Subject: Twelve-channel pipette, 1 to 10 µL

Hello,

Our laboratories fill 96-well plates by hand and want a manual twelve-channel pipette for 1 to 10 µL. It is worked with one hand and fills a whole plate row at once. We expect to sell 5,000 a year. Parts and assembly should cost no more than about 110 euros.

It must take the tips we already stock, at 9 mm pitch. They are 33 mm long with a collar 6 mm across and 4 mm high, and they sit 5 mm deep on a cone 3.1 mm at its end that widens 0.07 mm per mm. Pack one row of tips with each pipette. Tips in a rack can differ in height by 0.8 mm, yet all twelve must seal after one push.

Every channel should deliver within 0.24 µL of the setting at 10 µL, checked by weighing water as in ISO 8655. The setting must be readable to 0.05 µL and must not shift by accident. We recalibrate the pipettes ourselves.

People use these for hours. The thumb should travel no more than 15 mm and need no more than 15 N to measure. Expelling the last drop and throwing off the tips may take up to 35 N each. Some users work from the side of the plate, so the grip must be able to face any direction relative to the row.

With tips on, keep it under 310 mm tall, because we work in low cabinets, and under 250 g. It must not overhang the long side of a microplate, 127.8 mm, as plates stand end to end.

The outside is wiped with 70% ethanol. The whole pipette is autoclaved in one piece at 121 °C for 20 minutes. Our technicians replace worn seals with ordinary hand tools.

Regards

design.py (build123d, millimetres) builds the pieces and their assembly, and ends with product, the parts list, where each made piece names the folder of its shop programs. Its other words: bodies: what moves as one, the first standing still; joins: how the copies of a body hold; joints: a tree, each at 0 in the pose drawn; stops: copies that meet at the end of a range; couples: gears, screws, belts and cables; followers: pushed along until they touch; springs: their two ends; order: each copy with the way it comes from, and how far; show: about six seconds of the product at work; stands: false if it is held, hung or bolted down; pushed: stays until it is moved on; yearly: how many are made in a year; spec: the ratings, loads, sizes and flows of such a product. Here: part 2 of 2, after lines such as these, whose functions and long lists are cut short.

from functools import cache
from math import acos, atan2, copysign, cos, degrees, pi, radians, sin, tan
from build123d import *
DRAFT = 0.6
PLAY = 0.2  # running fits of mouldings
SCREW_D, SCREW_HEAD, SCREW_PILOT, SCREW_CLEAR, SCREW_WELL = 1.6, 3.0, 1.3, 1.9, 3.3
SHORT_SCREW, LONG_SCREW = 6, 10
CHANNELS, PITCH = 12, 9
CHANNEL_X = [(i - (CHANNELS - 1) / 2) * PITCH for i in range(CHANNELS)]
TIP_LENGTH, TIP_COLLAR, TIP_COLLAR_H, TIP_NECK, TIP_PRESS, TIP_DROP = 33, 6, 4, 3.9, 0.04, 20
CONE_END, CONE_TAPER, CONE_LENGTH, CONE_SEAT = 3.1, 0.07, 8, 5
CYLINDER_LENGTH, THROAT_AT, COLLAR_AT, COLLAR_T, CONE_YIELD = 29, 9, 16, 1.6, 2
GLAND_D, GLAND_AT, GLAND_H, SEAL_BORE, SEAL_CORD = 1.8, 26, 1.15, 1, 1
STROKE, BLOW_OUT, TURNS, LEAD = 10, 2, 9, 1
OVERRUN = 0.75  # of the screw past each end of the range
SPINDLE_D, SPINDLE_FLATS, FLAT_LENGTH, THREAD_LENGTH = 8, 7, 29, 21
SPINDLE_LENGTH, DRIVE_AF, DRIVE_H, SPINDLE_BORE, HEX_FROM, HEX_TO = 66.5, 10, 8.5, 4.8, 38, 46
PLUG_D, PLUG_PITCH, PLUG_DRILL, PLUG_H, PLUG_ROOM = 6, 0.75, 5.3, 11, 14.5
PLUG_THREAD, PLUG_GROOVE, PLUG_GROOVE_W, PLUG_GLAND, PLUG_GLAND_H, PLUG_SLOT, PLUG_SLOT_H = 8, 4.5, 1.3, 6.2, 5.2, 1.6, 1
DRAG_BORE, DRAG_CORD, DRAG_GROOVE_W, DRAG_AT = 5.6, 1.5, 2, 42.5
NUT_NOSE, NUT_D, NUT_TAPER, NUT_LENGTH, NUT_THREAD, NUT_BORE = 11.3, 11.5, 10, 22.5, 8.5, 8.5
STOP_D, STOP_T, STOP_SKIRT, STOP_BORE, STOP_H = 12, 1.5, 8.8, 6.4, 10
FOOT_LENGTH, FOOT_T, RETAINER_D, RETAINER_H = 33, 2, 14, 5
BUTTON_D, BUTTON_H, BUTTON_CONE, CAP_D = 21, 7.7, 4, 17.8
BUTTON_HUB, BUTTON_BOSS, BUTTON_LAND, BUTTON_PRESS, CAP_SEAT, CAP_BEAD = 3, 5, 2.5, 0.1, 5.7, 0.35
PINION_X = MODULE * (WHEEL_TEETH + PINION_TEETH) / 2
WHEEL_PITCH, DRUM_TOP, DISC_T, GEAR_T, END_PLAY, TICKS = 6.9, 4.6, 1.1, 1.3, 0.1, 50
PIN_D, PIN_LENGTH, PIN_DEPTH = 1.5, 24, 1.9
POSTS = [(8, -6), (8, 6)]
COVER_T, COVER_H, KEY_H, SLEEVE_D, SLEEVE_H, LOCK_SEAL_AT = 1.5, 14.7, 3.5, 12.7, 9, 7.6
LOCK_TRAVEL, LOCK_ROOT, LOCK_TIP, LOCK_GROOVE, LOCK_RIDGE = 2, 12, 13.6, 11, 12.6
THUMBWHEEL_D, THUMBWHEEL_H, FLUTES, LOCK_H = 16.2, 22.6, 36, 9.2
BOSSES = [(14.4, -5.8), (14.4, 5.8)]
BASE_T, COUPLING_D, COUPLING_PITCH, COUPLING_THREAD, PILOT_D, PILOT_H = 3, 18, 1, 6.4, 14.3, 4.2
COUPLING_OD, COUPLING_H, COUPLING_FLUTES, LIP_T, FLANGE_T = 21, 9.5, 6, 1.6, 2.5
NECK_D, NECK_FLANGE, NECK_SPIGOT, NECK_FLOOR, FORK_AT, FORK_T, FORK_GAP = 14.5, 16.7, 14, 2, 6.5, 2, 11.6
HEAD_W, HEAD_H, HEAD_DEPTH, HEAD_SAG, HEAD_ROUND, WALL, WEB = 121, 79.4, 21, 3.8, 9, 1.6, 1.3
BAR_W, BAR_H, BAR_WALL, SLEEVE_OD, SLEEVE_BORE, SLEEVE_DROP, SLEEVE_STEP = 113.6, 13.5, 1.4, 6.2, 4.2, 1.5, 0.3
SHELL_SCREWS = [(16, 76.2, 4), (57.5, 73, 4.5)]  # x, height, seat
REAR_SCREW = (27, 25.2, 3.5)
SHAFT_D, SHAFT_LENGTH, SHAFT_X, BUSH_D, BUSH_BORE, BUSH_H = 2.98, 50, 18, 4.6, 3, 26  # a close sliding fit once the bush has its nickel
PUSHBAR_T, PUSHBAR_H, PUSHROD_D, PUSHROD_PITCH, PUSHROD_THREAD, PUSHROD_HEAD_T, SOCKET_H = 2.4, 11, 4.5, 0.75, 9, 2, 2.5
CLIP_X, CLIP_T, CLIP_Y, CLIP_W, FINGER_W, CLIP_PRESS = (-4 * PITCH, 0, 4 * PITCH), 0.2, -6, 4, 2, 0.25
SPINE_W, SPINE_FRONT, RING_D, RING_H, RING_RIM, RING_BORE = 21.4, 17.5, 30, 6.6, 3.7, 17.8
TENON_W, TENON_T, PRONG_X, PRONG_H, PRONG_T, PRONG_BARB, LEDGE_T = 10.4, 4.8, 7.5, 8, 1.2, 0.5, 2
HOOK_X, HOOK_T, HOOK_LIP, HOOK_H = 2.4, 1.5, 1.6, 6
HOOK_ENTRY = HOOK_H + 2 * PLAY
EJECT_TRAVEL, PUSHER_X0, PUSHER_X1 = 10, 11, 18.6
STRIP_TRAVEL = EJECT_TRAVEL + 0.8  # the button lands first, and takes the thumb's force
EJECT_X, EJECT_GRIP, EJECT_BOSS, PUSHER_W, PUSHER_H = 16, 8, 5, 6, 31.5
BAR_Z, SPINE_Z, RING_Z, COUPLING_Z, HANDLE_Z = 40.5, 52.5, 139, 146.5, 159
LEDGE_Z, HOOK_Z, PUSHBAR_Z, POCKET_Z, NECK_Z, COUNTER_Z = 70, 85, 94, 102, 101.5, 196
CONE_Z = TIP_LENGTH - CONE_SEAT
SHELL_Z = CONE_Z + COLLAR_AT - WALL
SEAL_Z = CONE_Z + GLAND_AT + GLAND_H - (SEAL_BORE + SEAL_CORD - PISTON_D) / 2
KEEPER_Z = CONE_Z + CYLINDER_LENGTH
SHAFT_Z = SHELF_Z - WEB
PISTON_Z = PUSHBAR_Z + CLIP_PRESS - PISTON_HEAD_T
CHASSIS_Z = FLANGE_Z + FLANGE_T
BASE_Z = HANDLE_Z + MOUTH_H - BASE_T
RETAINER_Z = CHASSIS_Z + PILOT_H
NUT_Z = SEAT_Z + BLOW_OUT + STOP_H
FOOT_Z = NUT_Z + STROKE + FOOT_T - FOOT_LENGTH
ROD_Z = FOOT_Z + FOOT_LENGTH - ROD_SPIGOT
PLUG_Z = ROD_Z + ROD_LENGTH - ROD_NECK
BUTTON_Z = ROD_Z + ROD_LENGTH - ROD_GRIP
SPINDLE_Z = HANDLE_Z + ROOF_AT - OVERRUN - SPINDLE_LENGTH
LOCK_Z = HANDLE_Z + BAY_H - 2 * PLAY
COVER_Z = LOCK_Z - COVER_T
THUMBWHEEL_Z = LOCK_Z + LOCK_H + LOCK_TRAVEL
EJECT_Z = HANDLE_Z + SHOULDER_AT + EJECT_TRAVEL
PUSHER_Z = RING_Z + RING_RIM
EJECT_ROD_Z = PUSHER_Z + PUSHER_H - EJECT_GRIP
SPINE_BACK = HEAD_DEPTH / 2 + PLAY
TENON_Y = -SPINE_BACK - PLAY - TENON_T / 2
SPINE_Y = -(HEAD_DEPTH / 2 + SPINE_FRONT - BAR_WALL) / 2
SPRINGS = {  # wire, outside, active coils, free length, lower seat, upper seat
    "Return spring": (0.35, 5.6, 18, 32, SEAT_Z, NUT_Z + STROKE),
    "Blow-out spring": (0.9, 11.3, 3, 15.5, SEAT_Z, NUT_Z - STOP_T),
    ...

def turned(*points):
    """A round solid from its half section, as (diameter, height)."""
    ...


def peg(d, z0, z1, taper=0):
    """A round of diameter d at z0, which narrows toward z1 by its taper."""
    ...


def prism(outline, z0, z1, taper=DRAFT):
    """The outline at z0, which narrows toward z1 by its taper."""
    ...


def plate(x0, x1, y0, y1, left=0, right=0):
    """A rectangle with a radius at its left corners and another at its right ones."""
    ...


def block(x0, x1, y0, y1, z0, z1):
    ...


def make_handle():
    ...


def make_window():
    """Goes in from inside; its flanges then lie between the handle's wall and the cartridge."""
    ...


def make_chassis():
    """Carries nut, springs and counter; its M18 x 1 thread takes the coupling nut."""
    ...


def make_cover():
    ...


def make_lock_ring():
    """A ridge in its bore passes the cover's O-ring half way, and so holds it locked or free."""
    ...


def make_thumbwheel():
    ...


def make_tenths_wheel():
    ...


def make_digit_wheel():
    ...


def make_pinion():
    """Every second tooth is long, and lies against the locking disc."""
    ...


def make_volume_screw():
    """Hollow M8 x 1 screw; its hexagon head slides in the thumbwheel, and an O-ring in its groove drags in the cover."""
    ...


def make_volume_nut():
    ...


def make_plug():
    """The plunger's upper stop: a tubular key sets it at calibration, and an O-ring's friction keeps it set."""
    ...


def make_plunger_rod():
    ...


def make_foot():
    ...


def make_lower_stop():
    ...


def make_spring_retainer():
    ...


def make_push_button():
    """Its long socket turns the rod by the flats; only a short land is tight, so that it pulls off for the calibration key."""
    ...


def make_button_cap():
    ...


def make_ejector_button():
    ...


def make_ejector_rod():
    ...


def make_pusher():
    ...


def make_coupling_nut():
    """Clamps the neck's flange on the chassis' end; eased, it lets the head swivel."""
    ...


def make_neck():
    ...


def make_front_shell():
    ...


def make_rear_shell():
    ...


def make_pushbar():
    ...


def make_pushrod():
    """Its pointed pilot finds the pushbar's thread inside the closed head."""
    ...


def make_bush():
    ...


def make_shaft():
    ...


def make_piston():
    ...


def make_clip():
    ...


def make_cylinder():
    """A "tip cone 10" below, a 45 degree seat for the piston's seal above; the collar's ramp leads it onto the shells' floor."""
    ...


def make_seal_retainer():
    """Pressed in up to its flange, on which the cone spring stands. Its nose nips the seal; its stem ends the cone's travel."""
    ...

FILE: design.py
def make_tip():
    """Its socket is a "tip 10": the collar guides, and the thin wall under it seals on the cone's end."""
    socket, collar, seal = TIP_LENGTH - CONE_LENGTH, TIP_LENGTH - TIP_COLLAR_H, CONE_END - TIP_PRESS
    cone = lambda z, d: (d + CONE_TAPER * (z - CONE_Z), z)
    with BuildPart() as tip:
        add(turned((0.4, 0), (1, 0), (2.7, 19.5), (3.4, 21.5), (3.7, socket), (TIP_NECK, collar), (TIP_COLLAR - 0.1, collar), (TIP_COLLAR, TIP_LENGTH),
                   cone(TIP_LENGTH, CONE_END + 1), cone(TIP_LENGTH - 0.5, CONE_END), cone(collar, CONE_END), cone(collar - 0.5, seal),
                   cone(socket, seal), (2.5, 21.5), (1.8, 19.5)))
    return tip.part


def spine_section(inset=0, back=SPINE_BACK):
    with BuildSketch() as section:
        x, front = SPINE_W / 2 - inset, inset - SPINE_FRONT
        Polygon((-x, -back), (0.3 - x, front), (x - 0.3, front), (x, -back), align=None)
        fillet(section.vertices().group_by(Axis.Y)[0], 3.2 - inset)
    return section.sketch


def tenon(half_width, more=0):
    """Section of the spine's tenon, or of its socket in the bar."""
    return plate(-half_width, half_width, TENON_Y - TENON_T / 2 - more, TENON_Y + TENON_T / 2 + more)


def make_spine():
    ring, pocket, hook, barb = RING_Z - SPINE_Z, POCKET_Z - SPINE_Z, HOOK_Z - SPINE_Z, -PRONG_H - 0.1
    inside, rim, top = SPINE_FRONT - BAR_WALL, ring + RING_RIM, ring + RING_H
    lip = HEAD_DEPTH / 2 - WALL - PLAY
    rib = lambda x0, x1, z0, z1, to=SPINE_BACK: Plane.XZ * prism(plate(x0, x1, z0, z1), inside, to)
    with BuildPart() as guide:  # a rib from tenon to collar, with a hook that slides behind the front shell's wall
        add(rib(HOOK_X, HOOK_X + HOOK_T + HOOK_LIP, hook, hook + HOOK_H, lip - HOOK_T))
        add(block(HOOK_X + HOOK_T, SPINE_W, -SPINE_BACK, -lip, 0, ring), mode=Mode.SUBTRACT)
        add(rib(HOOK_X, HOOK_X + WEB, 1, ring + 0.5))
    with BuildPart() as hollow:
        add(prism(spine_section(BAR_WALL), 0, ring, 0))
        add(Plane.XZ * prism(plate(-SPINE_W, SPINE_W, 3, ring - 0.15), SPINE_BACK, SPINE_FRONT), mode=Mode.INTERSECT)
    with BuildPart() as spine:
        add(prism(spine_section(), 0, rim, 0))
        add(hollow.part, mode=Mode.SUBTRACT)
        add(turned((NECK_D + 2 * PLAY, ring - 1), (RING_D, ring - 1), (RING_D, rim), (COUPLING_OD, rim), (COUPLING_OD - 0.6, top), (RING_BORE, top),
                   (RING_BORE - 0.2, ring + 2), (NECK_D + 2 * PLAY, ring + 2)).split(Plane.XY.offset(ring).rotated((DRAFT, 0, 0))))
        add([guide.part, guide.part.mirror(Plane.YZ)])
        add(rib(-3, 3, pocket, pocket + 1.2))  # the spring's seat
        add(prism(tenon(TENON_W / 2), 0, -PRONG_H))  # a cored tenon wedges in the bar, between two snap prongs
        add(Plane.XZ * prism(plate(-HOOK_X, HOOK_X, WALL - PRONG_H, -1, 0.5, 0.5), SPINE_BACK, -TENON_Y), mode=Mode.SUBTRACT)
        with BuildSketch(Plane.XZ.offset(-TENON_Y)):
            Polygon((PRONG_X - PRONG_T, 0), (PRONG_X - PRONG_T, barb - 1.8), (PRONG_X - 0.3, barb - 1.8),
                    (PRONG_X + PRONG_BARB, barb - 0.3), (PRONG_X + PRONG_BARB, barb), (PRONG_X, barb), (PRONG_X, 0), align=None)
            mirror(about=Plane.YZ)
        extrude(amount=TENON_T / 2 - PLAY, both=True)
    return spine.part


def nose_section():
    """The bar's socket for the spine, blended into its front."""
    y = HEAD_DEPTH / 2 - 0.15
    with BuildSketch() as section:
        add(spine_section(-0.1, y - 0.5))
        add(plate(-SPINE_W, SPINE_W, -y, 0.9 - y))
        fillet(section.vertices().filter_by(lambda v: abs(v.Y + y) < 0.01 and abs(v.X) < SPINE_W - 1), 1.8)
    return section.sketch


def make_bar():
    seam, x, y = SPINE_Z - BAR_Z, BAR_W / 2, HEAD_DEPTH / 2
    with BuildPart() as bar:
        add(prism(plate(-x, x, -y, y, HEAD_ROUND, HEAD_ROUND), BAR_H, 0))
        fillet(bar.edges().group_by(Axis.Z)[0], 0.8)
        add(prism(nose_section(), seam, 0).split(Plane((0, 1 - y, 0), z_dir=(0, sin(radians(12)), cos(radians(12))))))
        x, y, r = x - BAR_WALL + 0.1, y - BAR_WALL + 0.1, HEAD_ROUND - BAR_WALL
        add(prism(plate(-x, x, -y, y, r, r), BAR_H, BAR_WALL), mode=Mode.SUBTRACT)
        # Socket for the spine's tenon, and ledges for its prongs
        add(prism(tenon(PRONG_X + 0.15), seam, seam - PRONG_H), mode=Mode.SUBTRACT)
        add(prism(tenon(PRONG_X + 0.8, 0.1), 0, seam - PRONG_H), mode=Mode.SUBTRACT)
        for x in CHANNEL_X:  # stepped sleeves, clear of the tips when the cones yield, strip them in pairs from the middle outward
            with Locations((x, 0)):
                add(peg(SLEEVE_OD, 0, -SLEEVE_DROP - SLEEVE_STEP * (CHANNEL_X[-1] - abs(x)) / PITCH, DRAFT))
                add(peg(SLEEVE_BORE, BAR_WALL, -4, -DRAFT), mode=Mode.SUBTRACT)
    return bar.part


def make_spring(name):
    wire, outer, _, _, z0, z1 = SPRINGS[name]
    with BuildPart() as spring:
        add(peg(outer, 0, z1 - z0))
        Hole(outer / 2 - wire)
    return spring.part


def make_screw(length):
    with BuildPart() as screw:
        add(turned((0, -length), (0.3, -length), (SCREW_D, 1.3 - length), (SCREW_D, 0), (SCREW_HEAD, 0), (SCREW_HEAD, 0.8), (2.1, 1.3), (0, 1.3)))
        with Locations((0, 0, 1.3)), PolarLocations(0, 2, angular_range=180):
            Box(1.7, 0.4, 1.4, mode=Mode.SUBTRACT)
    return screw.part


def make_dowel(d, length):
    with BuildPart() as dowel:
        add(peg(d, 0, length))
        chamfer(dowel.edges().filter_by(GeomType.CIRCLE), d / 10)
    return dowel.part


def make_o_ring(bore, cord):
    with BuildPart() as ring:
        Torus((bore + cord) / 2, cord / 2)
    return ring.part


if __name__ == "__main__":
    at = lambda z, x=0, y=0: Location((x, y, z))
    about = lambda z, x=0: Location((x, 0, z), (0, 0, 180))
    spring = lambda name, x=0, y=0: at(SPRINGS[name][4], x, y) * make_spring(name)
    row = lambda z, piece: [at(z, x) * piece for x in CHANNEL_X]
    short_screw, long_screw, digit_wheel, pinion = make_screw(SHORT_SCREW), make_screw(LONG_SCREW), make_digit_wheel(), make_pinion()
    clip, shaft = make_clip(), make_shaft()
    pair = lambda x, z, seat, way=1: [Location((side * x, -way * seat, SHELL_Z + z), (way * 90, 0, 0)) for side in (-1, 1)]
    assembly = Compound(children=[
        at(HANDLE_Z) * make_handle(),  # Handle-1
        at(HANDLE_Z) * make_window(),  # Counter window-1
        at(CHASSIS_Z) * make_chassis(),  # Chassis-1
        at(COVER_Z) * make_cover(),  # Counter cover-1
        at(COVER_Z + LOCK_SEAL_AT) * make_o_ring(LOCK_GROOVE, 1),  # Lock O-ring-1
        at(LOCK_Z) * make_lock_ring(),  # Lock ring-1
        at(THUMBWHEEL_Z) * make_thumbwheel(),  # Thumbwheel-1
        at(SPINDLE_Z) * make_volume_screw(),  # Volume screw-1
        at(SPINDLE_Z + DRAG_AT + DRAG_GROOVE_W / 2) * make_o_ring(DRAG_BORE, DRAG_CORD),  # Drag O-ring-1
        at(NUT_Z) * make_volume_nut(),  # Volume nut-1
        at(PLUG_Z) * make_plug(),  # Calibration plug-1
        at(PLUG_Z + PLUG_THREAD + PLUG_GROOVE_W / 2) * make_o_ring(PLUG_GROOVE, 1),  # Plug O-ring-1
        at(COUNTER_Z + END_PLAY) * make_tenths_wheel(),  # Tenths wheel-1
        *[at(COUNTER_Z + END_PLAY + i * WHEEL_PITCH) * digit_wheel for i in (1, 2)],  # Digit wheel
        *[at(COUNTER_Z + 2 * END_PLAY + DRUM_TOP + i * WHEEL_PITCH, PINION_X) * pinion for i in (0, 1)],  # Carry pinion
        at(COUNTER_Z - PIN_DEPTH, PINION_X) * make_dowel(PIN_D, PIN_LENGTH),  # Pinion pin-1
        at(ROD_Z) * make_plunger_rod(),  # Plunger rod-1
        at(FOOT_Z) * make_foot(),  # Plunger foot-1
        at(BUTTON_Z) * make_push_button(),  # Push button-1
        at(BUTTON_Z + CAP_SEAT) * make_button_cap(),  # Button cap-1
        at(NUT_Z - STOP_H) * make_lower_stop(),  # Lower stop-1
        spring("Return spring"),  # Return spring-1
        spring("Blow-out spring"),  # Blow-out spring-1
        at(RETAINER_Z) * make_spring_retainer(),  # Spring retainer-1
        at(EJECT_Z, EJECT_X) * make_ejector_button(),  # Ejector button-1
        at(EJECT_ROD_Z, EJECT_X) * make_ejector_rod(),  # Ejector rod-1
        spring("Button spring", EJECT_X),  # Button spring-1
        at(PUSHER_Z, EJECT_X) * make_pusher(),  # Pusher-1
        at(COUPLING_Z) * make_coupling_nut(),  # Coupling nut-1
        at(NECK_Z) * make_neck(),  # Neck-1
        at(SHELL_Z) * make_front_shell(),  # Front shell-1
        about(SHELL_Z) * make_rear_shell(),  # Rear shell-1
        at(PUSHBAR_Z) * make_pushrod(),  # Pushrod-1
        spring("Neck spring"),  # Neck spring-1
        about(PUSHBAR_Z) * make_pushbar(),  # Pushbar-1
        at(PUSHBAR_Z - PUSHBAR_H, SHAFT_X) * make_bush(),  # Guide bush-1
        *[at(SHAFT_Z, x) * shaft for x in (-SHAFT_X, SHAFT_X)],  # Guide shaft
        *[about(PUSHBAR_Z, x) * clip for x in CLIP_X],  # Piston clip
        *row(PISTON_Z, make_piston()),  # Piston
        *row(CONE_Z, make_cylinder()),  # Cylinder
        *row(SEAL_Z, make_o_ring(SEAL_BORE, SEAL_CORD)),  # Piston O-ring
        *row(KEEPER_Z, make_seal_retainer()),  # Seal retainer
        *[spring("Cone spring", x) for x in CHANNEL_X],  # Cone spring
        at(SPINE_Z) * make_spine(),  # Ejector spine-1
        spring("Spine spring", 0, SPINE_Y),  # Spine spring-1
        at(BAR_Z) * make_bar(),  # Ejector bar-1
        *row(0, make_tip()),  # Tip
        *[place * long_screw for place in pair(*SHELL_SCREWS[0]) + pair(*SHELL_SCREWS[1]) + pair(*REAR_SCREW, -1)],  # Long screw
        *[Location((x, y, BASE_Z), (180, 0, 0)) * long_screw for x, y in BOSSES],  # Long screw
        *[at(COVER_Z, x, y) * short_screw for x, y in POSTS],  # Short screw
        *[at(PUSHBAR_Z + CLIP_T, x + side * PITCH, -CLIP_Y) * short_screw for x in CLIP_X for side in (-1, 1)],  # Short screw
    ])


def made(name, material, finish, **more):
    return {name: {"folder": name.lower().replace(" ", "_").replace("-", "_"), "material": material, "finish": finish, **more}}


def thread(male, d, pitch, z0, z1):
    return {"male": male, "d": d, "pitch": pitch, "from": [0, 0, z0], "to": [0, 0, z1]}


def copies(name, first=1, last=CHANNELS):
    return [f"{name}-{i}" for i in range(first, last + 1)]


def joint(name, kind, on, moves, z, axis, x=0, **more):
    return {"name": name, "type": kind, "on": on, "moves": moves, "at": [x, 0, z], "axis": axis, **more}


def seated(name, lower, upper, x=0, y=0, copy=1):
    return {"copy": f"{name}-{copy}", "from": [lower, [x, y, SPRINGS[name][4]]], "to": [upper, [x, y, SPRINGS[name][5]]]}


def put(way, travel, *names):
    return {"put": list(names), "from": way, "travel": travel}


def act(name, moved, grip, at, by, *curve):
    return {"act": name, "joint": moved, "from": curve[0][0], "to": curve[-1][0], "grip": grip, "at": at, "hold": "Handle-1",
            "by": by, "curve": curve, "source": "worked"}


UP, DOWN, FRONT, BACK = [0, 0, 1], [0, 0, -1], [0, -1, 0], [0, 1, 0]
BLUE, BLACK, WHITE, STEEL = "#6b8cd6 plastic", "#26282a plastic", "#e6e6e4 plastic", "stainless steel"
EACH = list(enumerate(CHANNEL_X, 1))
FULL_TURN, FULL_STROKE, EASED = 360 * TURNS, STROKE + BLOW_OUT, 90
DIAL = [-360 * OVERRUN / LEAD, FULL_TURN + 360 * OVERRUN / LEAD]
AT_LOCK = "Lock ring-1", [0, -THUMBWHEEL_D / 2, LOCK_Z + LOCK_H - 1.5]
AT_BUTTON = "Button cap-1", [0, 0, BUTTON_Z + BUTTON_H + 2.4]
AT_NUT = "Coupling nut-1", [-COUPLING_OD / 2, 0, COUPLING_Z + COUPLING_H / 2]
AT_TIP = "Tip-1", [CHANNEL_X[0], -TIP_COLLAR / 2, TIP_LENGTH - TIP_COLLAR_H / 2]
DETENT, CLAMP = ["Lock O-ring-1", "Lock ring-1"], ["Coupling nut-1", "Neck-1"]
RETURNS = ["Return spring-1", "Neck spring-1"]
SEALS = [[f"Piston O-ring-{i}", f"Piston-{i}"] for i, _ in EACH]
TAPERS = [[f"Tip-{i}", f"Cylinder-{i}"] for i, _ in EACH]

product = {
    "name": "Twelve-channel manual pipette, 1 to 10 microlitres",
    "yearly": 5000,
    "pieces": {
        **made("Handle", "PP", BLUE),
        **made("Counter window", "PC", "clear"),
        **made("Chassis", "PEI", BLACK, threads=[thread(True, COUPLING_D, COUPLING_PITCH, 0, COUPLING_THREAD),
                                                 thread(False, RETAINER_D, 1, PILOT_H, PILOT_H + RETAINER_H)]),
        **made("Counter cover", "PVDF", BLACK),
        **made("Lock ring", "PVDF", BLACK),
        **made("Thumbwheel", "PP", BLACK),
        **made("Volume screw", "brass C360", "nickel", threads=[thread(True, SPINDLE_D, LEAD, 0, THREAD_LENGTH),
                                                                thread(False, PLUG_D, PLUG_PITCH, SPINDLE_LENGTH - PLUG_ROOM, SPINDLE_LENGTH - PLUG_GLAND_H)]),
        **made("Volume nut", "stainless steel 303", STEEL, threads=[thread(False, SPINDLE_D, LEAD, NUT_LENGTH - NUT_THREAD, NUT_LENGTH)]),
        **made("Calibration plug", "brass C360", "nickel", threads=[thread(True, PLUG_D, PLUG_PITCH, 0, PLUG_THREAD)]),
        **made("Tenths wheel", "PVDF", WHITE),
        **made("Digit wheel", "PVDF", WHITE),
        **made("Carry pinion", "PEEK", "beige plastic"),
        **made("Plunger rod", "stainless steel 303", STEEL),
        **made("Plunger foot", "PVDF", WHITE),
        **made("Push button", "PVDF", WHITE),
        **made("Button cap", "PP", "#949cc8 plastic"),
        **made("Lower stop", "stainless steel 303", STEEL),
        **made("Spring retainer", "PEI", BLACK, threads=[thread(True, RETAINER_D, 1, 0, RETAINER_H)]),
        **made("Ejector button", "PP", WHITE),
        **made("Ejector rod", "stainless steel 303", STEEL),
        **made("Pusher", "PP", BLACK),
        **made("Coupling nut", "PEI", BLACK, threads=[thread(False, COUPLING_D, COUPLING_PITCH, LIP_T, COUPLING_H)]),
        **made("Neck", "PEI", BLACK),
        **made("Front shell", "PP", BLUE),
        **made("Rear shell", "PP", BLUE),
        **made("Pushrod", "PEI", BLACK, threads=[thread(True, PUSHROD_D, PUSHROD_PITCH, -PUSHROD_THREAD, 0)]),
        **made("Pushbar", "PEI", "amber plastic", threads=[thread(False, PUSHROD_D, PUSHROD_PITCH, -PUSHROD_THREAD - 1, 0)]),
        **made("Guide bush", "brass C360", "nickel"),
        **made("Guide shaft", "stainless steel 316", STEEL),
        **made("Piston clip", "stainless spring steel 301", STEEL, flexible=True),
        **made("Piston", "stainless steel 316", STEEL),
        **made("Cylinder", "PVDF", "#f2f2f0 plastic"),
        **made("Seal retainer", "PP", WHITE),
        **made("Ejector spine", "PP-GF30", BLACK),
        **made("Ejector bar", "PP-GF30", BLACK),
        **made("Tip", "PP medical", "clear"),
        **{name: made(name, "stainless steel 304", STEEL)[name] for name in SPRINGS},
        "Lock O-ring": {"bought": f"ORING {LOCK_GROOVE}x1", "material": "rubber FKM"},
        "Plug O-ring": {"bought": f"ORING {PLUG_GROOVE}x1", "material": "rubber FKM"},
        "Drag O-ring": {"bought": f"ORING {DRAG_BORE}x{DRAG_CORD}", "material": "rubber FKM"},
        "Piston O-ring": {"bought": f"ORING {SEAL_BORE}x{SEAL_CORD}", "material": "rubber FKM"},  # 60 Shore A, with PFPE grease
        "Pinion pin": {"bought": f"ISO2338 {PIN_D}x{PIN_LENGTH}", "material": "stainless steel 304", "finish": STEEL},
        "Long screw": {"bought": f"TAPPING {SCREW_D}x{LONG_SCREW}", "material": "stainless steel 304", "finish": STEEL},
        "Short screw": {"bought": f"TAPPING {SCREW_D}x{SHORT_SCREW}", "material": "stainless steel 304", "finish": STEEL},
    },
    "bodies": {
        "handle": ["Handle-1"],
        "lock ring": ["Lock ring-1"],
        "thumbwheel": ["Thumbwheel-1"],
        "screw": ["Volume screw-1", "Drag O-ring-1", "Calibration plug-1", "Plug O-ring-1"],  # the plug is turned in the screw at calibration
        "tenths wheel": ["Tenths wheel-1"],
        "lower pinion": ["Carry pinion-1"],
        "units wheel": ["Digit wheel-1"],
        "upper pinion": ["Carry pinion-2"],
        "tens wheel": ["Digit wheel-2"],
        "plunger": ["Plunger rod-1", "Plunger foot-1", "Push button-1", "Button cap-1", "Return spring-1"],
        "lower stop": ["Lower stop-1"],
        "ejector button": ["Ejector button-1", "Ejector rod-1", "Pusher-1"],
        "coupling nut": ["Coupling nut-1"],
        "head": ["Rear shell-1", "Front shell-1", "Neck-1", *copies("Guide shaft", 1, 2), *copies("Long screw", 1, 6),
                 "Neck spring-1", "Spine spring-1", *copies("Cone spring")],
        "pushbar": ["Pushbar-1", "Pushrod-1", "Guide bush-1", *copies("Piston clip", 1, 3), *copies("Short screw", 3, 8), *copies("Piston")],
        "ejector": ["Ejector spine-1", "Ejector bar-1"],
        **{f"cylinder {i}": [f"Cylinder-{i}", f"Piston O-ring-{i}", f"Seal retainer-{i}"] for i, _ in EACH},
        **{f"tip {i}": [f"Tip-{i}"] for i, _ in EACH},
    },
    "joins": [
        ["Volume nut-1", "Chassis-1", "press"], ["Guide bush-1", "Pushbar-1", "press"],  # knurled, and pressed in hot
        ["Plunger foot-1", "Plunger rod-1", "press"], ["Push button-1", "Plunger rod-1", "press"],
        ["Button cap-1", "Push button-1", "snap"], ["Ejector button-1", "Ejector rod-1", "press"], ["Pusher-1", "Ejector rod-1", "press"],
        ["Ejector bar-1", "Ejector spine-1", "snap"],
        *[[f"Seal retainer-{i}", f"Cylinder-{i}", "press"] for i, _ in EACH],
        *[[shaft, shell, "clamp"] for shaft in copies("Guide shaft", 1, 2) for shell in ("Front shell-1", "Rear shell-1")],
    ],
    "joints": [
        joint("lock", "slide", "handle", "lock ring", LOCK_Z, UP, range=[0, LOCK_TRAVEL], holds_by=DETENT),
        joint("dial", "hinge", "handle", "thumbwheel", THUMBWHEEL_Z, DOWN, range=DIAL),
        joint("volume", "screw", "handle", "screw", SPINDLE_Z, DOWN, range=DIAL, pitch=LEAD, holds_by=["Drag O-ring-1", "Counter cover-1"]),
        joint("tenths", "hinge", "handle", "tenths wheel", COUNTER_Z, DOWN),
        joint("first carry", "hinge", "handle", "lower pinion", COUNTER_Z + WHEEL_PITCH, UP, PINION_X),
        joint("units", "hinge", "handle", "units wheel", COUNTER_Z + WHEEL_PITCH, DOWN),
        joint("second carry", "hinge", "handle", "upper pinion", COUNTER_Z + 2 * WHEEL_PITCH, UP, PINION_X),
        joint("tens", "hinge", "handle", "tens wheel", COUNTER_Z + 2 * WHEEL_PITCH, DOWN),
        joint("press", "slide", "screw", "plunger", PLUG_Z, DOWN, range=[0, FULL_STROKE]),  # at 10 microlitres, and 1 mm less a turn
        joint("blow-out", "slide", "handle", "lower stop", NUT_Z, DOWN, range=[0, BLOW_OUT]),
        joint("eject", "slide", "handle", "ejector button", EJECT_Z, DOWN, EJECT_X, range=[0, EJECT_TRAVEL]),
        joint("coupling", "screw", "handle", "coupling nut", CHASSIS_Z, DOWN, range=[0, 2 * EASED], pitch=COUPLING_PITCH),  # further on, the head comes off with it
        joint("swivel", "hinge", "handle", "head", CHASSIS_Z, UP, holds_by=CLAMP, after={"coupling": EASED}),
        joint("pistons", "slide", "head", "pushbar", PUSHBAR_Z, DOWN, range=[-OVERRUN, FULL_STROKE]),
        joint("strip", "slide", "head", "ejector", RING_Z, DOWN, range=[0, STRIP_TRAVEL]),
        *[joint(f"yield {i}", "slide", "head", f"cylinder {i}", SHELL_Z, UP, x, range=[0, CONE_YIELD]) for i, x in EACH],
        *[joint(f"tip off {i}", "slide", f"cylinder {i}", f"tip {i}", CONE_Z, DOWN, x, range=[0, TIP_DROP], loose=True,
                holds_by=[f"Tip-{i}", f"Cylinder-{i}"]) for i, x in EACH],
    ],
    "stops": [
        {"joint": "lock", "at": 0, "between": ["Lock ring-1", "Counter cover-1"]},
        {"joint": "lock", "at": LOCK_TRAVEL, "between": ["Lock ring-1", "Thumbwheel-1"]},
        {"joint": "volume", "at": DIAL[0], "between": ["Volume screw-1", "Handle-1"]},
        {"joint": "volume", "at": DIAL[1], "between": ["Volume screw-1", "Thumbwheel-1"]},
        {"joint": "press", "at": 0, "between": ["Plunger rod-1", "Calibration plug-1"]},
        {"joint": "blow-out", "at": 0, "between": ["Lower stop-1", "Volume nut-1"]},
        {"joint": "blow-out", "at": BLOW_OUT, "between": ["Lower stop-1", "Spring retainer-1"]},
        {"joint": "eject", "at": 0, "between": ["Pusher-1", "Handle-1"]},
        {"joint": "eject", "at": EJECT_TRAVEL, "between": ["Ejector button-1", "Handle-1"]},
        {"joint": "coupling", "at": 0, "between": CLAMP},
        {"joint": "strip", "at": STRIP_TRAVEL, "between": ["Ejector spine-1", "Front shell-1"]},
        *[{"joint": f"yield {i}", "at": 0, "between": [f"Cylinder-{i}", "Rear shell-1"]} for i, _ in EACH],
        *[{"joint": f"yield {i}", "at": CONE_YIELD, "between": [f"Seal retainer-{i}", "Rear shell-1"]} for i, _ in EACH],
    ],
    "couples": [
        {"follows": "volume", "drive": "dial", "ratio": 1, "between": ["Volume screw-1", "Thumbwheel-1"]},
        {"follows": "tenths", "drive": "volume", "ratio": 1, "between": ["Tenths wheel-1", "Volume screw-1"]},
    ],
    "followers": [
        {"joint": "first carry", "between": ["Carry pinion-1", "Tenths wheel-1"], "pushed": True},
        {"joint": "units", "between": ["Digit wheel-1", "Carry pinion-1"], "pushed": True},
        {"joint": "second carry", "between": ["Carry pinion-2", "Digit wheel-1"], "pushed": True},
        {"joint": "tens", "between": ["Digit wheel-2", "Carry pinion-2"], "pushed": True},
        {"joint": "pistons", "between": ["Pushrod-1", "Plunger foot-1"], "toward": -1},
        {"joint": "blow-out", "between": ["Lower stop-1", "Plunger foot-1"], "toward": -1},
        {"joint": "strip", "between": ["Ejector spine-1", "Pusher-1"], "toward": -1},
        # Only its taper holds a tip, and once stripped it falls and doesn't follow the bar back
        *[{"joint": f"tip off {i}", "between": [f"Tip-{i}", "Ejector bar-1"], "toward": -1} for i, _ in EACH],
    ],
    "springs": [
        seated("Return spring", "handle", "plunger"),
        seated("Blow-out spring", "handle", "lower stop"),
        seated("Button spring", "handle", "ejector button", EJECT_X),
        seated("Neck spring", "head", "pushbar"),
        seated("Spine spring", "head", "ejector", 0, SPINE_Y),
        *[seated("Cone spring", f"cylinder {i}", "head", x, copy=i) for i, x in EACH],
    ],
    "order": [
        {"group": "counter", "steps": [  # indexed in a fixture
            {"put": ["Tenths wheel-1"]}, put(UP, 10, "Carry pinion-1"), put(UP, 10, "Digit wheel-1"), put(UP, 10, "Carry pinion-2"), put(UP, 10, "Digit wheel-2")]},
        {"group": "plunger", "steps": [{"put": ["Plunger rod-1"]}, put(DOWN, 10, "Plunger foot-1")]},
        {"group": "plug", "steps": [{"put": ["Calibration plug-1"]}, put(UP, 10, "Plug O-ring-1")]},
        {"group": "screw", "steps": [{"put": ["Volume screw-1"]}, put(DOWN, 50, "Drag O-ring-1")]},
        {"group": "cartridge", "steps": [
            {"put": ["Chassis-1"]}, put(DOWN, 50, "Volume nut-1"), put(UP, 30, "Pinion pin-1"), put(UP, 30, "@counter"),
            put(UP, 10, "Counter cover-1"), put(UP, 10, *copies("Short screw", 1, 2)), put(UP, 15, "Lock O-ring-1"), put(UP, 20, "Lock ring-1"),
            put(UP, 10, "Thumbwheel-1"), put(UP, 70, "@screw"), put(UP, 15, "@plug"), put(DOWN, 130, "@plunger"), put(DOWN, 40, "Lower stop-1"),
            put(DOWN, 40, "Return spring-1"), put(DOWN, 40, "Blow-out spring-1"), put(DOWN, 15, "Spring retainer-1")]},
        {"group": "pusher", "steps": [{"put": ["Pusher-1"]}, put(UP, 10, "Ejector rod-1")]},
        *[{"group": f"cylinder {i}", "steps": [
            {"put": [f"Cylinder-{i}"]}, put(UP, 10, f"Piston O-ring-{i}"), put(UP, 10, f"Seal retainer-{i}"), put(UP, 10, f"Cone spring-{i}")]} for i, _ in EACH],
        {"group": "channels", "steps": [
            {"put": ["Pushbar-1"]}, put(UP, 15, "Guide bush-1"), put(UP, 45, *copies("Piston")), put(UP, 10, *copies("Piston clip", 1, 3)),
            put(UP, 10, *copies("Short screw", 3, 8)), put(UP, 50, *copies("Guide shaft", 1, 2)), *[put(DOWN, 15, f"@cylinder {i}") for i, _ in EACH]]},
        {"group": "neck", "steps": [{"put": ["Neck-1"]}, put(DOWN, 55, "Coupling nut-1")]},
        {"group": "head", "steps": [
            {"put": ["Ejector spine-1"]}, put(BACK, 10, "Spine spring-1"), {"put": ["Front shell-1"], "path": [[0, 0, -HOOK_ENTRY], [0, 30, 0]]},
            put(UP, 50, "@neck"), put(BACK, 20, "@channels"), put(BACK, 20, "Rear shell-1"),
            put(FRONT, 20, *copies("Long screw", 1, 4)), put(BACK, 20, *copies("Long screw", 5, 6)),
            put(UP, 55, "Neck spring-1"), put(UP, 80, "Pushrod-1"), put(DOWN, 30, "Ejector bar-1")]},
        {"put": ["Handle-1"]}, {"put": ["Counter window-1"], "path": [[6, 0, 0], [0, 0, -65]]},
        put(DOWN, 120, "@cartridge"), put(DOWN, 25, *copies("Long screw", 7, 8)),
        put(DOWN, 100, "@pusher"), put(UP, 60, "Button spring-1"), put(UP, 30, "Ejector button-1"),
        put(UP, 10, "Push button-1"), put(UP, 10, "Button cap-1"), put(DOWN, 20, "@head"), put(DOWN, 10, *copies("Tip")),
    ],
    "show": [
        {"move": {"dial": 720}, "seconds": 1.2}, {"move": {"lock": LOCK_TRAVEL}, "seconds": 0.4},
        {"move": {"coupling": EASED}, "seconds": 0.2}, {"move": {"swivel": 30}, "seconds": 0.3},
        {"move": {"swivel": 0}, "seconds": 0.3}, {"move": {"coupling": 0}, "seconds": 0.2},
        {"move": {"press": STROKE - 2 * LEAD}, "seconds": 0.7}, {"move": {"press": 0}, "seconds": 0.8},
        {"move": {"press": FULL_STROKE - 2 * LEAD}, "seconds": 0.8}, {"move": {"press": 0}, "seconds": 0.5},
        {"move": {"eject": EJECT_TRAVEL}, "seconds": 0.8}, {"move": {f"tip off {i}": TIP_DROP for i, _ in EACH}, "seconds": 0.4},
    ],
    "stands": False,
    "spec": {
        "size": [HEAD_W, None, 277], "grams": 200,
        "mates": [["Cylinder-1", "tip cone 10"], ["Cylinder-1", "pitch 9"], ["Tip-1", "tip 10"]],
        "wetted": copies("Tip"), "meets": ["water", "ethanol", "autoclave"], "range_c": [5, 121],
        "work": [{"drive": "press", "by": "finger", "out": "pistons", "travel": FULL_STROKE, "newtons": 4},
                 {"drive": "eject", "by": "finger", "out": "strip", "travel": EJECT_TRAVEL, "newtons": 14}],
        "loads": [{"joint": "press", "newtons": 35}, {"joint": "eject", "newtons": 35}],
        "acts": [
            act("unlock the volume", "lock", *AT_LOCK, [DETENT], (LOCK_TRAVEL, 4), (1.1, 9), (0.9, 4), (0, 2)),
            act("volume dial", "dial", "Thumbwheel-1", [0, -THUMBWHEEL_D / 2, THUMBWHEEL_Z + 10],
                [["Volume screw-1", "Volume nut-1"], ["Drag O-ring-1", "Counter cover-1"]], (0, 48), (36, 44), (FULL_TURN, 17)),
            act("lock the volume", "lock", *AT_LOCK, [DETENT], (0, 4), (0.9, 9), (1.1, 4), (LOCK_TRAVEL, 2)),
            # Both of these are one push of the whole pipette into a rack of tips
            act("tip on", "tip off 1", *AT_TIP, TAPERS[:1], (CONE_LENGTH, 0), (0.5, 0), (0, 5)),
            act("seat a sprung cone", "yield 1", *AT_TIP, ["Cone spring-1", SEALS[0]], (0, 2.7), (CONE_YIELD, 7.8)),
            act("plunger first stop", "press", *AT_BUTTON, RETURNS + SEALS, (0, 9.5), (STROKE, 11.4)),
            act("release to aspirate", "press", *AT_BUTTON, RETURNS + SEALS, (STROKE, -6.7), (0, -4.8)),
            act("plunger blow-out", "press", *AT_BUTTON, [*RETURNS, "Blow-out spring-1", *SEALS], (STROKE, 11.4), (STROKE + 0.1, 20.1), (FULL_STROKE, 23.7)),
            act("tip eject", "eject", "Ejector button-1", [EJECT_X, 0, EJECT_Z + 7.5], ["Button spring-1", "Spine spring-1", *TAPERS],
                (0, 2.4), (4.5, 4.4), (4.6, 13), (5.2, 18), (6.1, 18), (6.6, 5.3), (EJECT_TRAVEL, 6.7)),
            act("ease the coupling nut", "coupling", *AT_NUT, [CLAMP, ["Coupling nut-1", "Chassis-1"]], (0, 350), (10, 20), (EASED, 20)),
            act("swivel the head", "swivel", "Front shell-1", [40, -HEAD_DEPTH / 2, 100], [CLAMP], (0, 0.4), (3, 0.3), (90, 0.3)),
            act("tighten the coupling nut", "coupling", *AT_NUT, [CLAMP, ["Coupling nut-1", "Chassis-1"]], (EASED, 20), (10, 20), (0, 400)),
        ],
    },
}
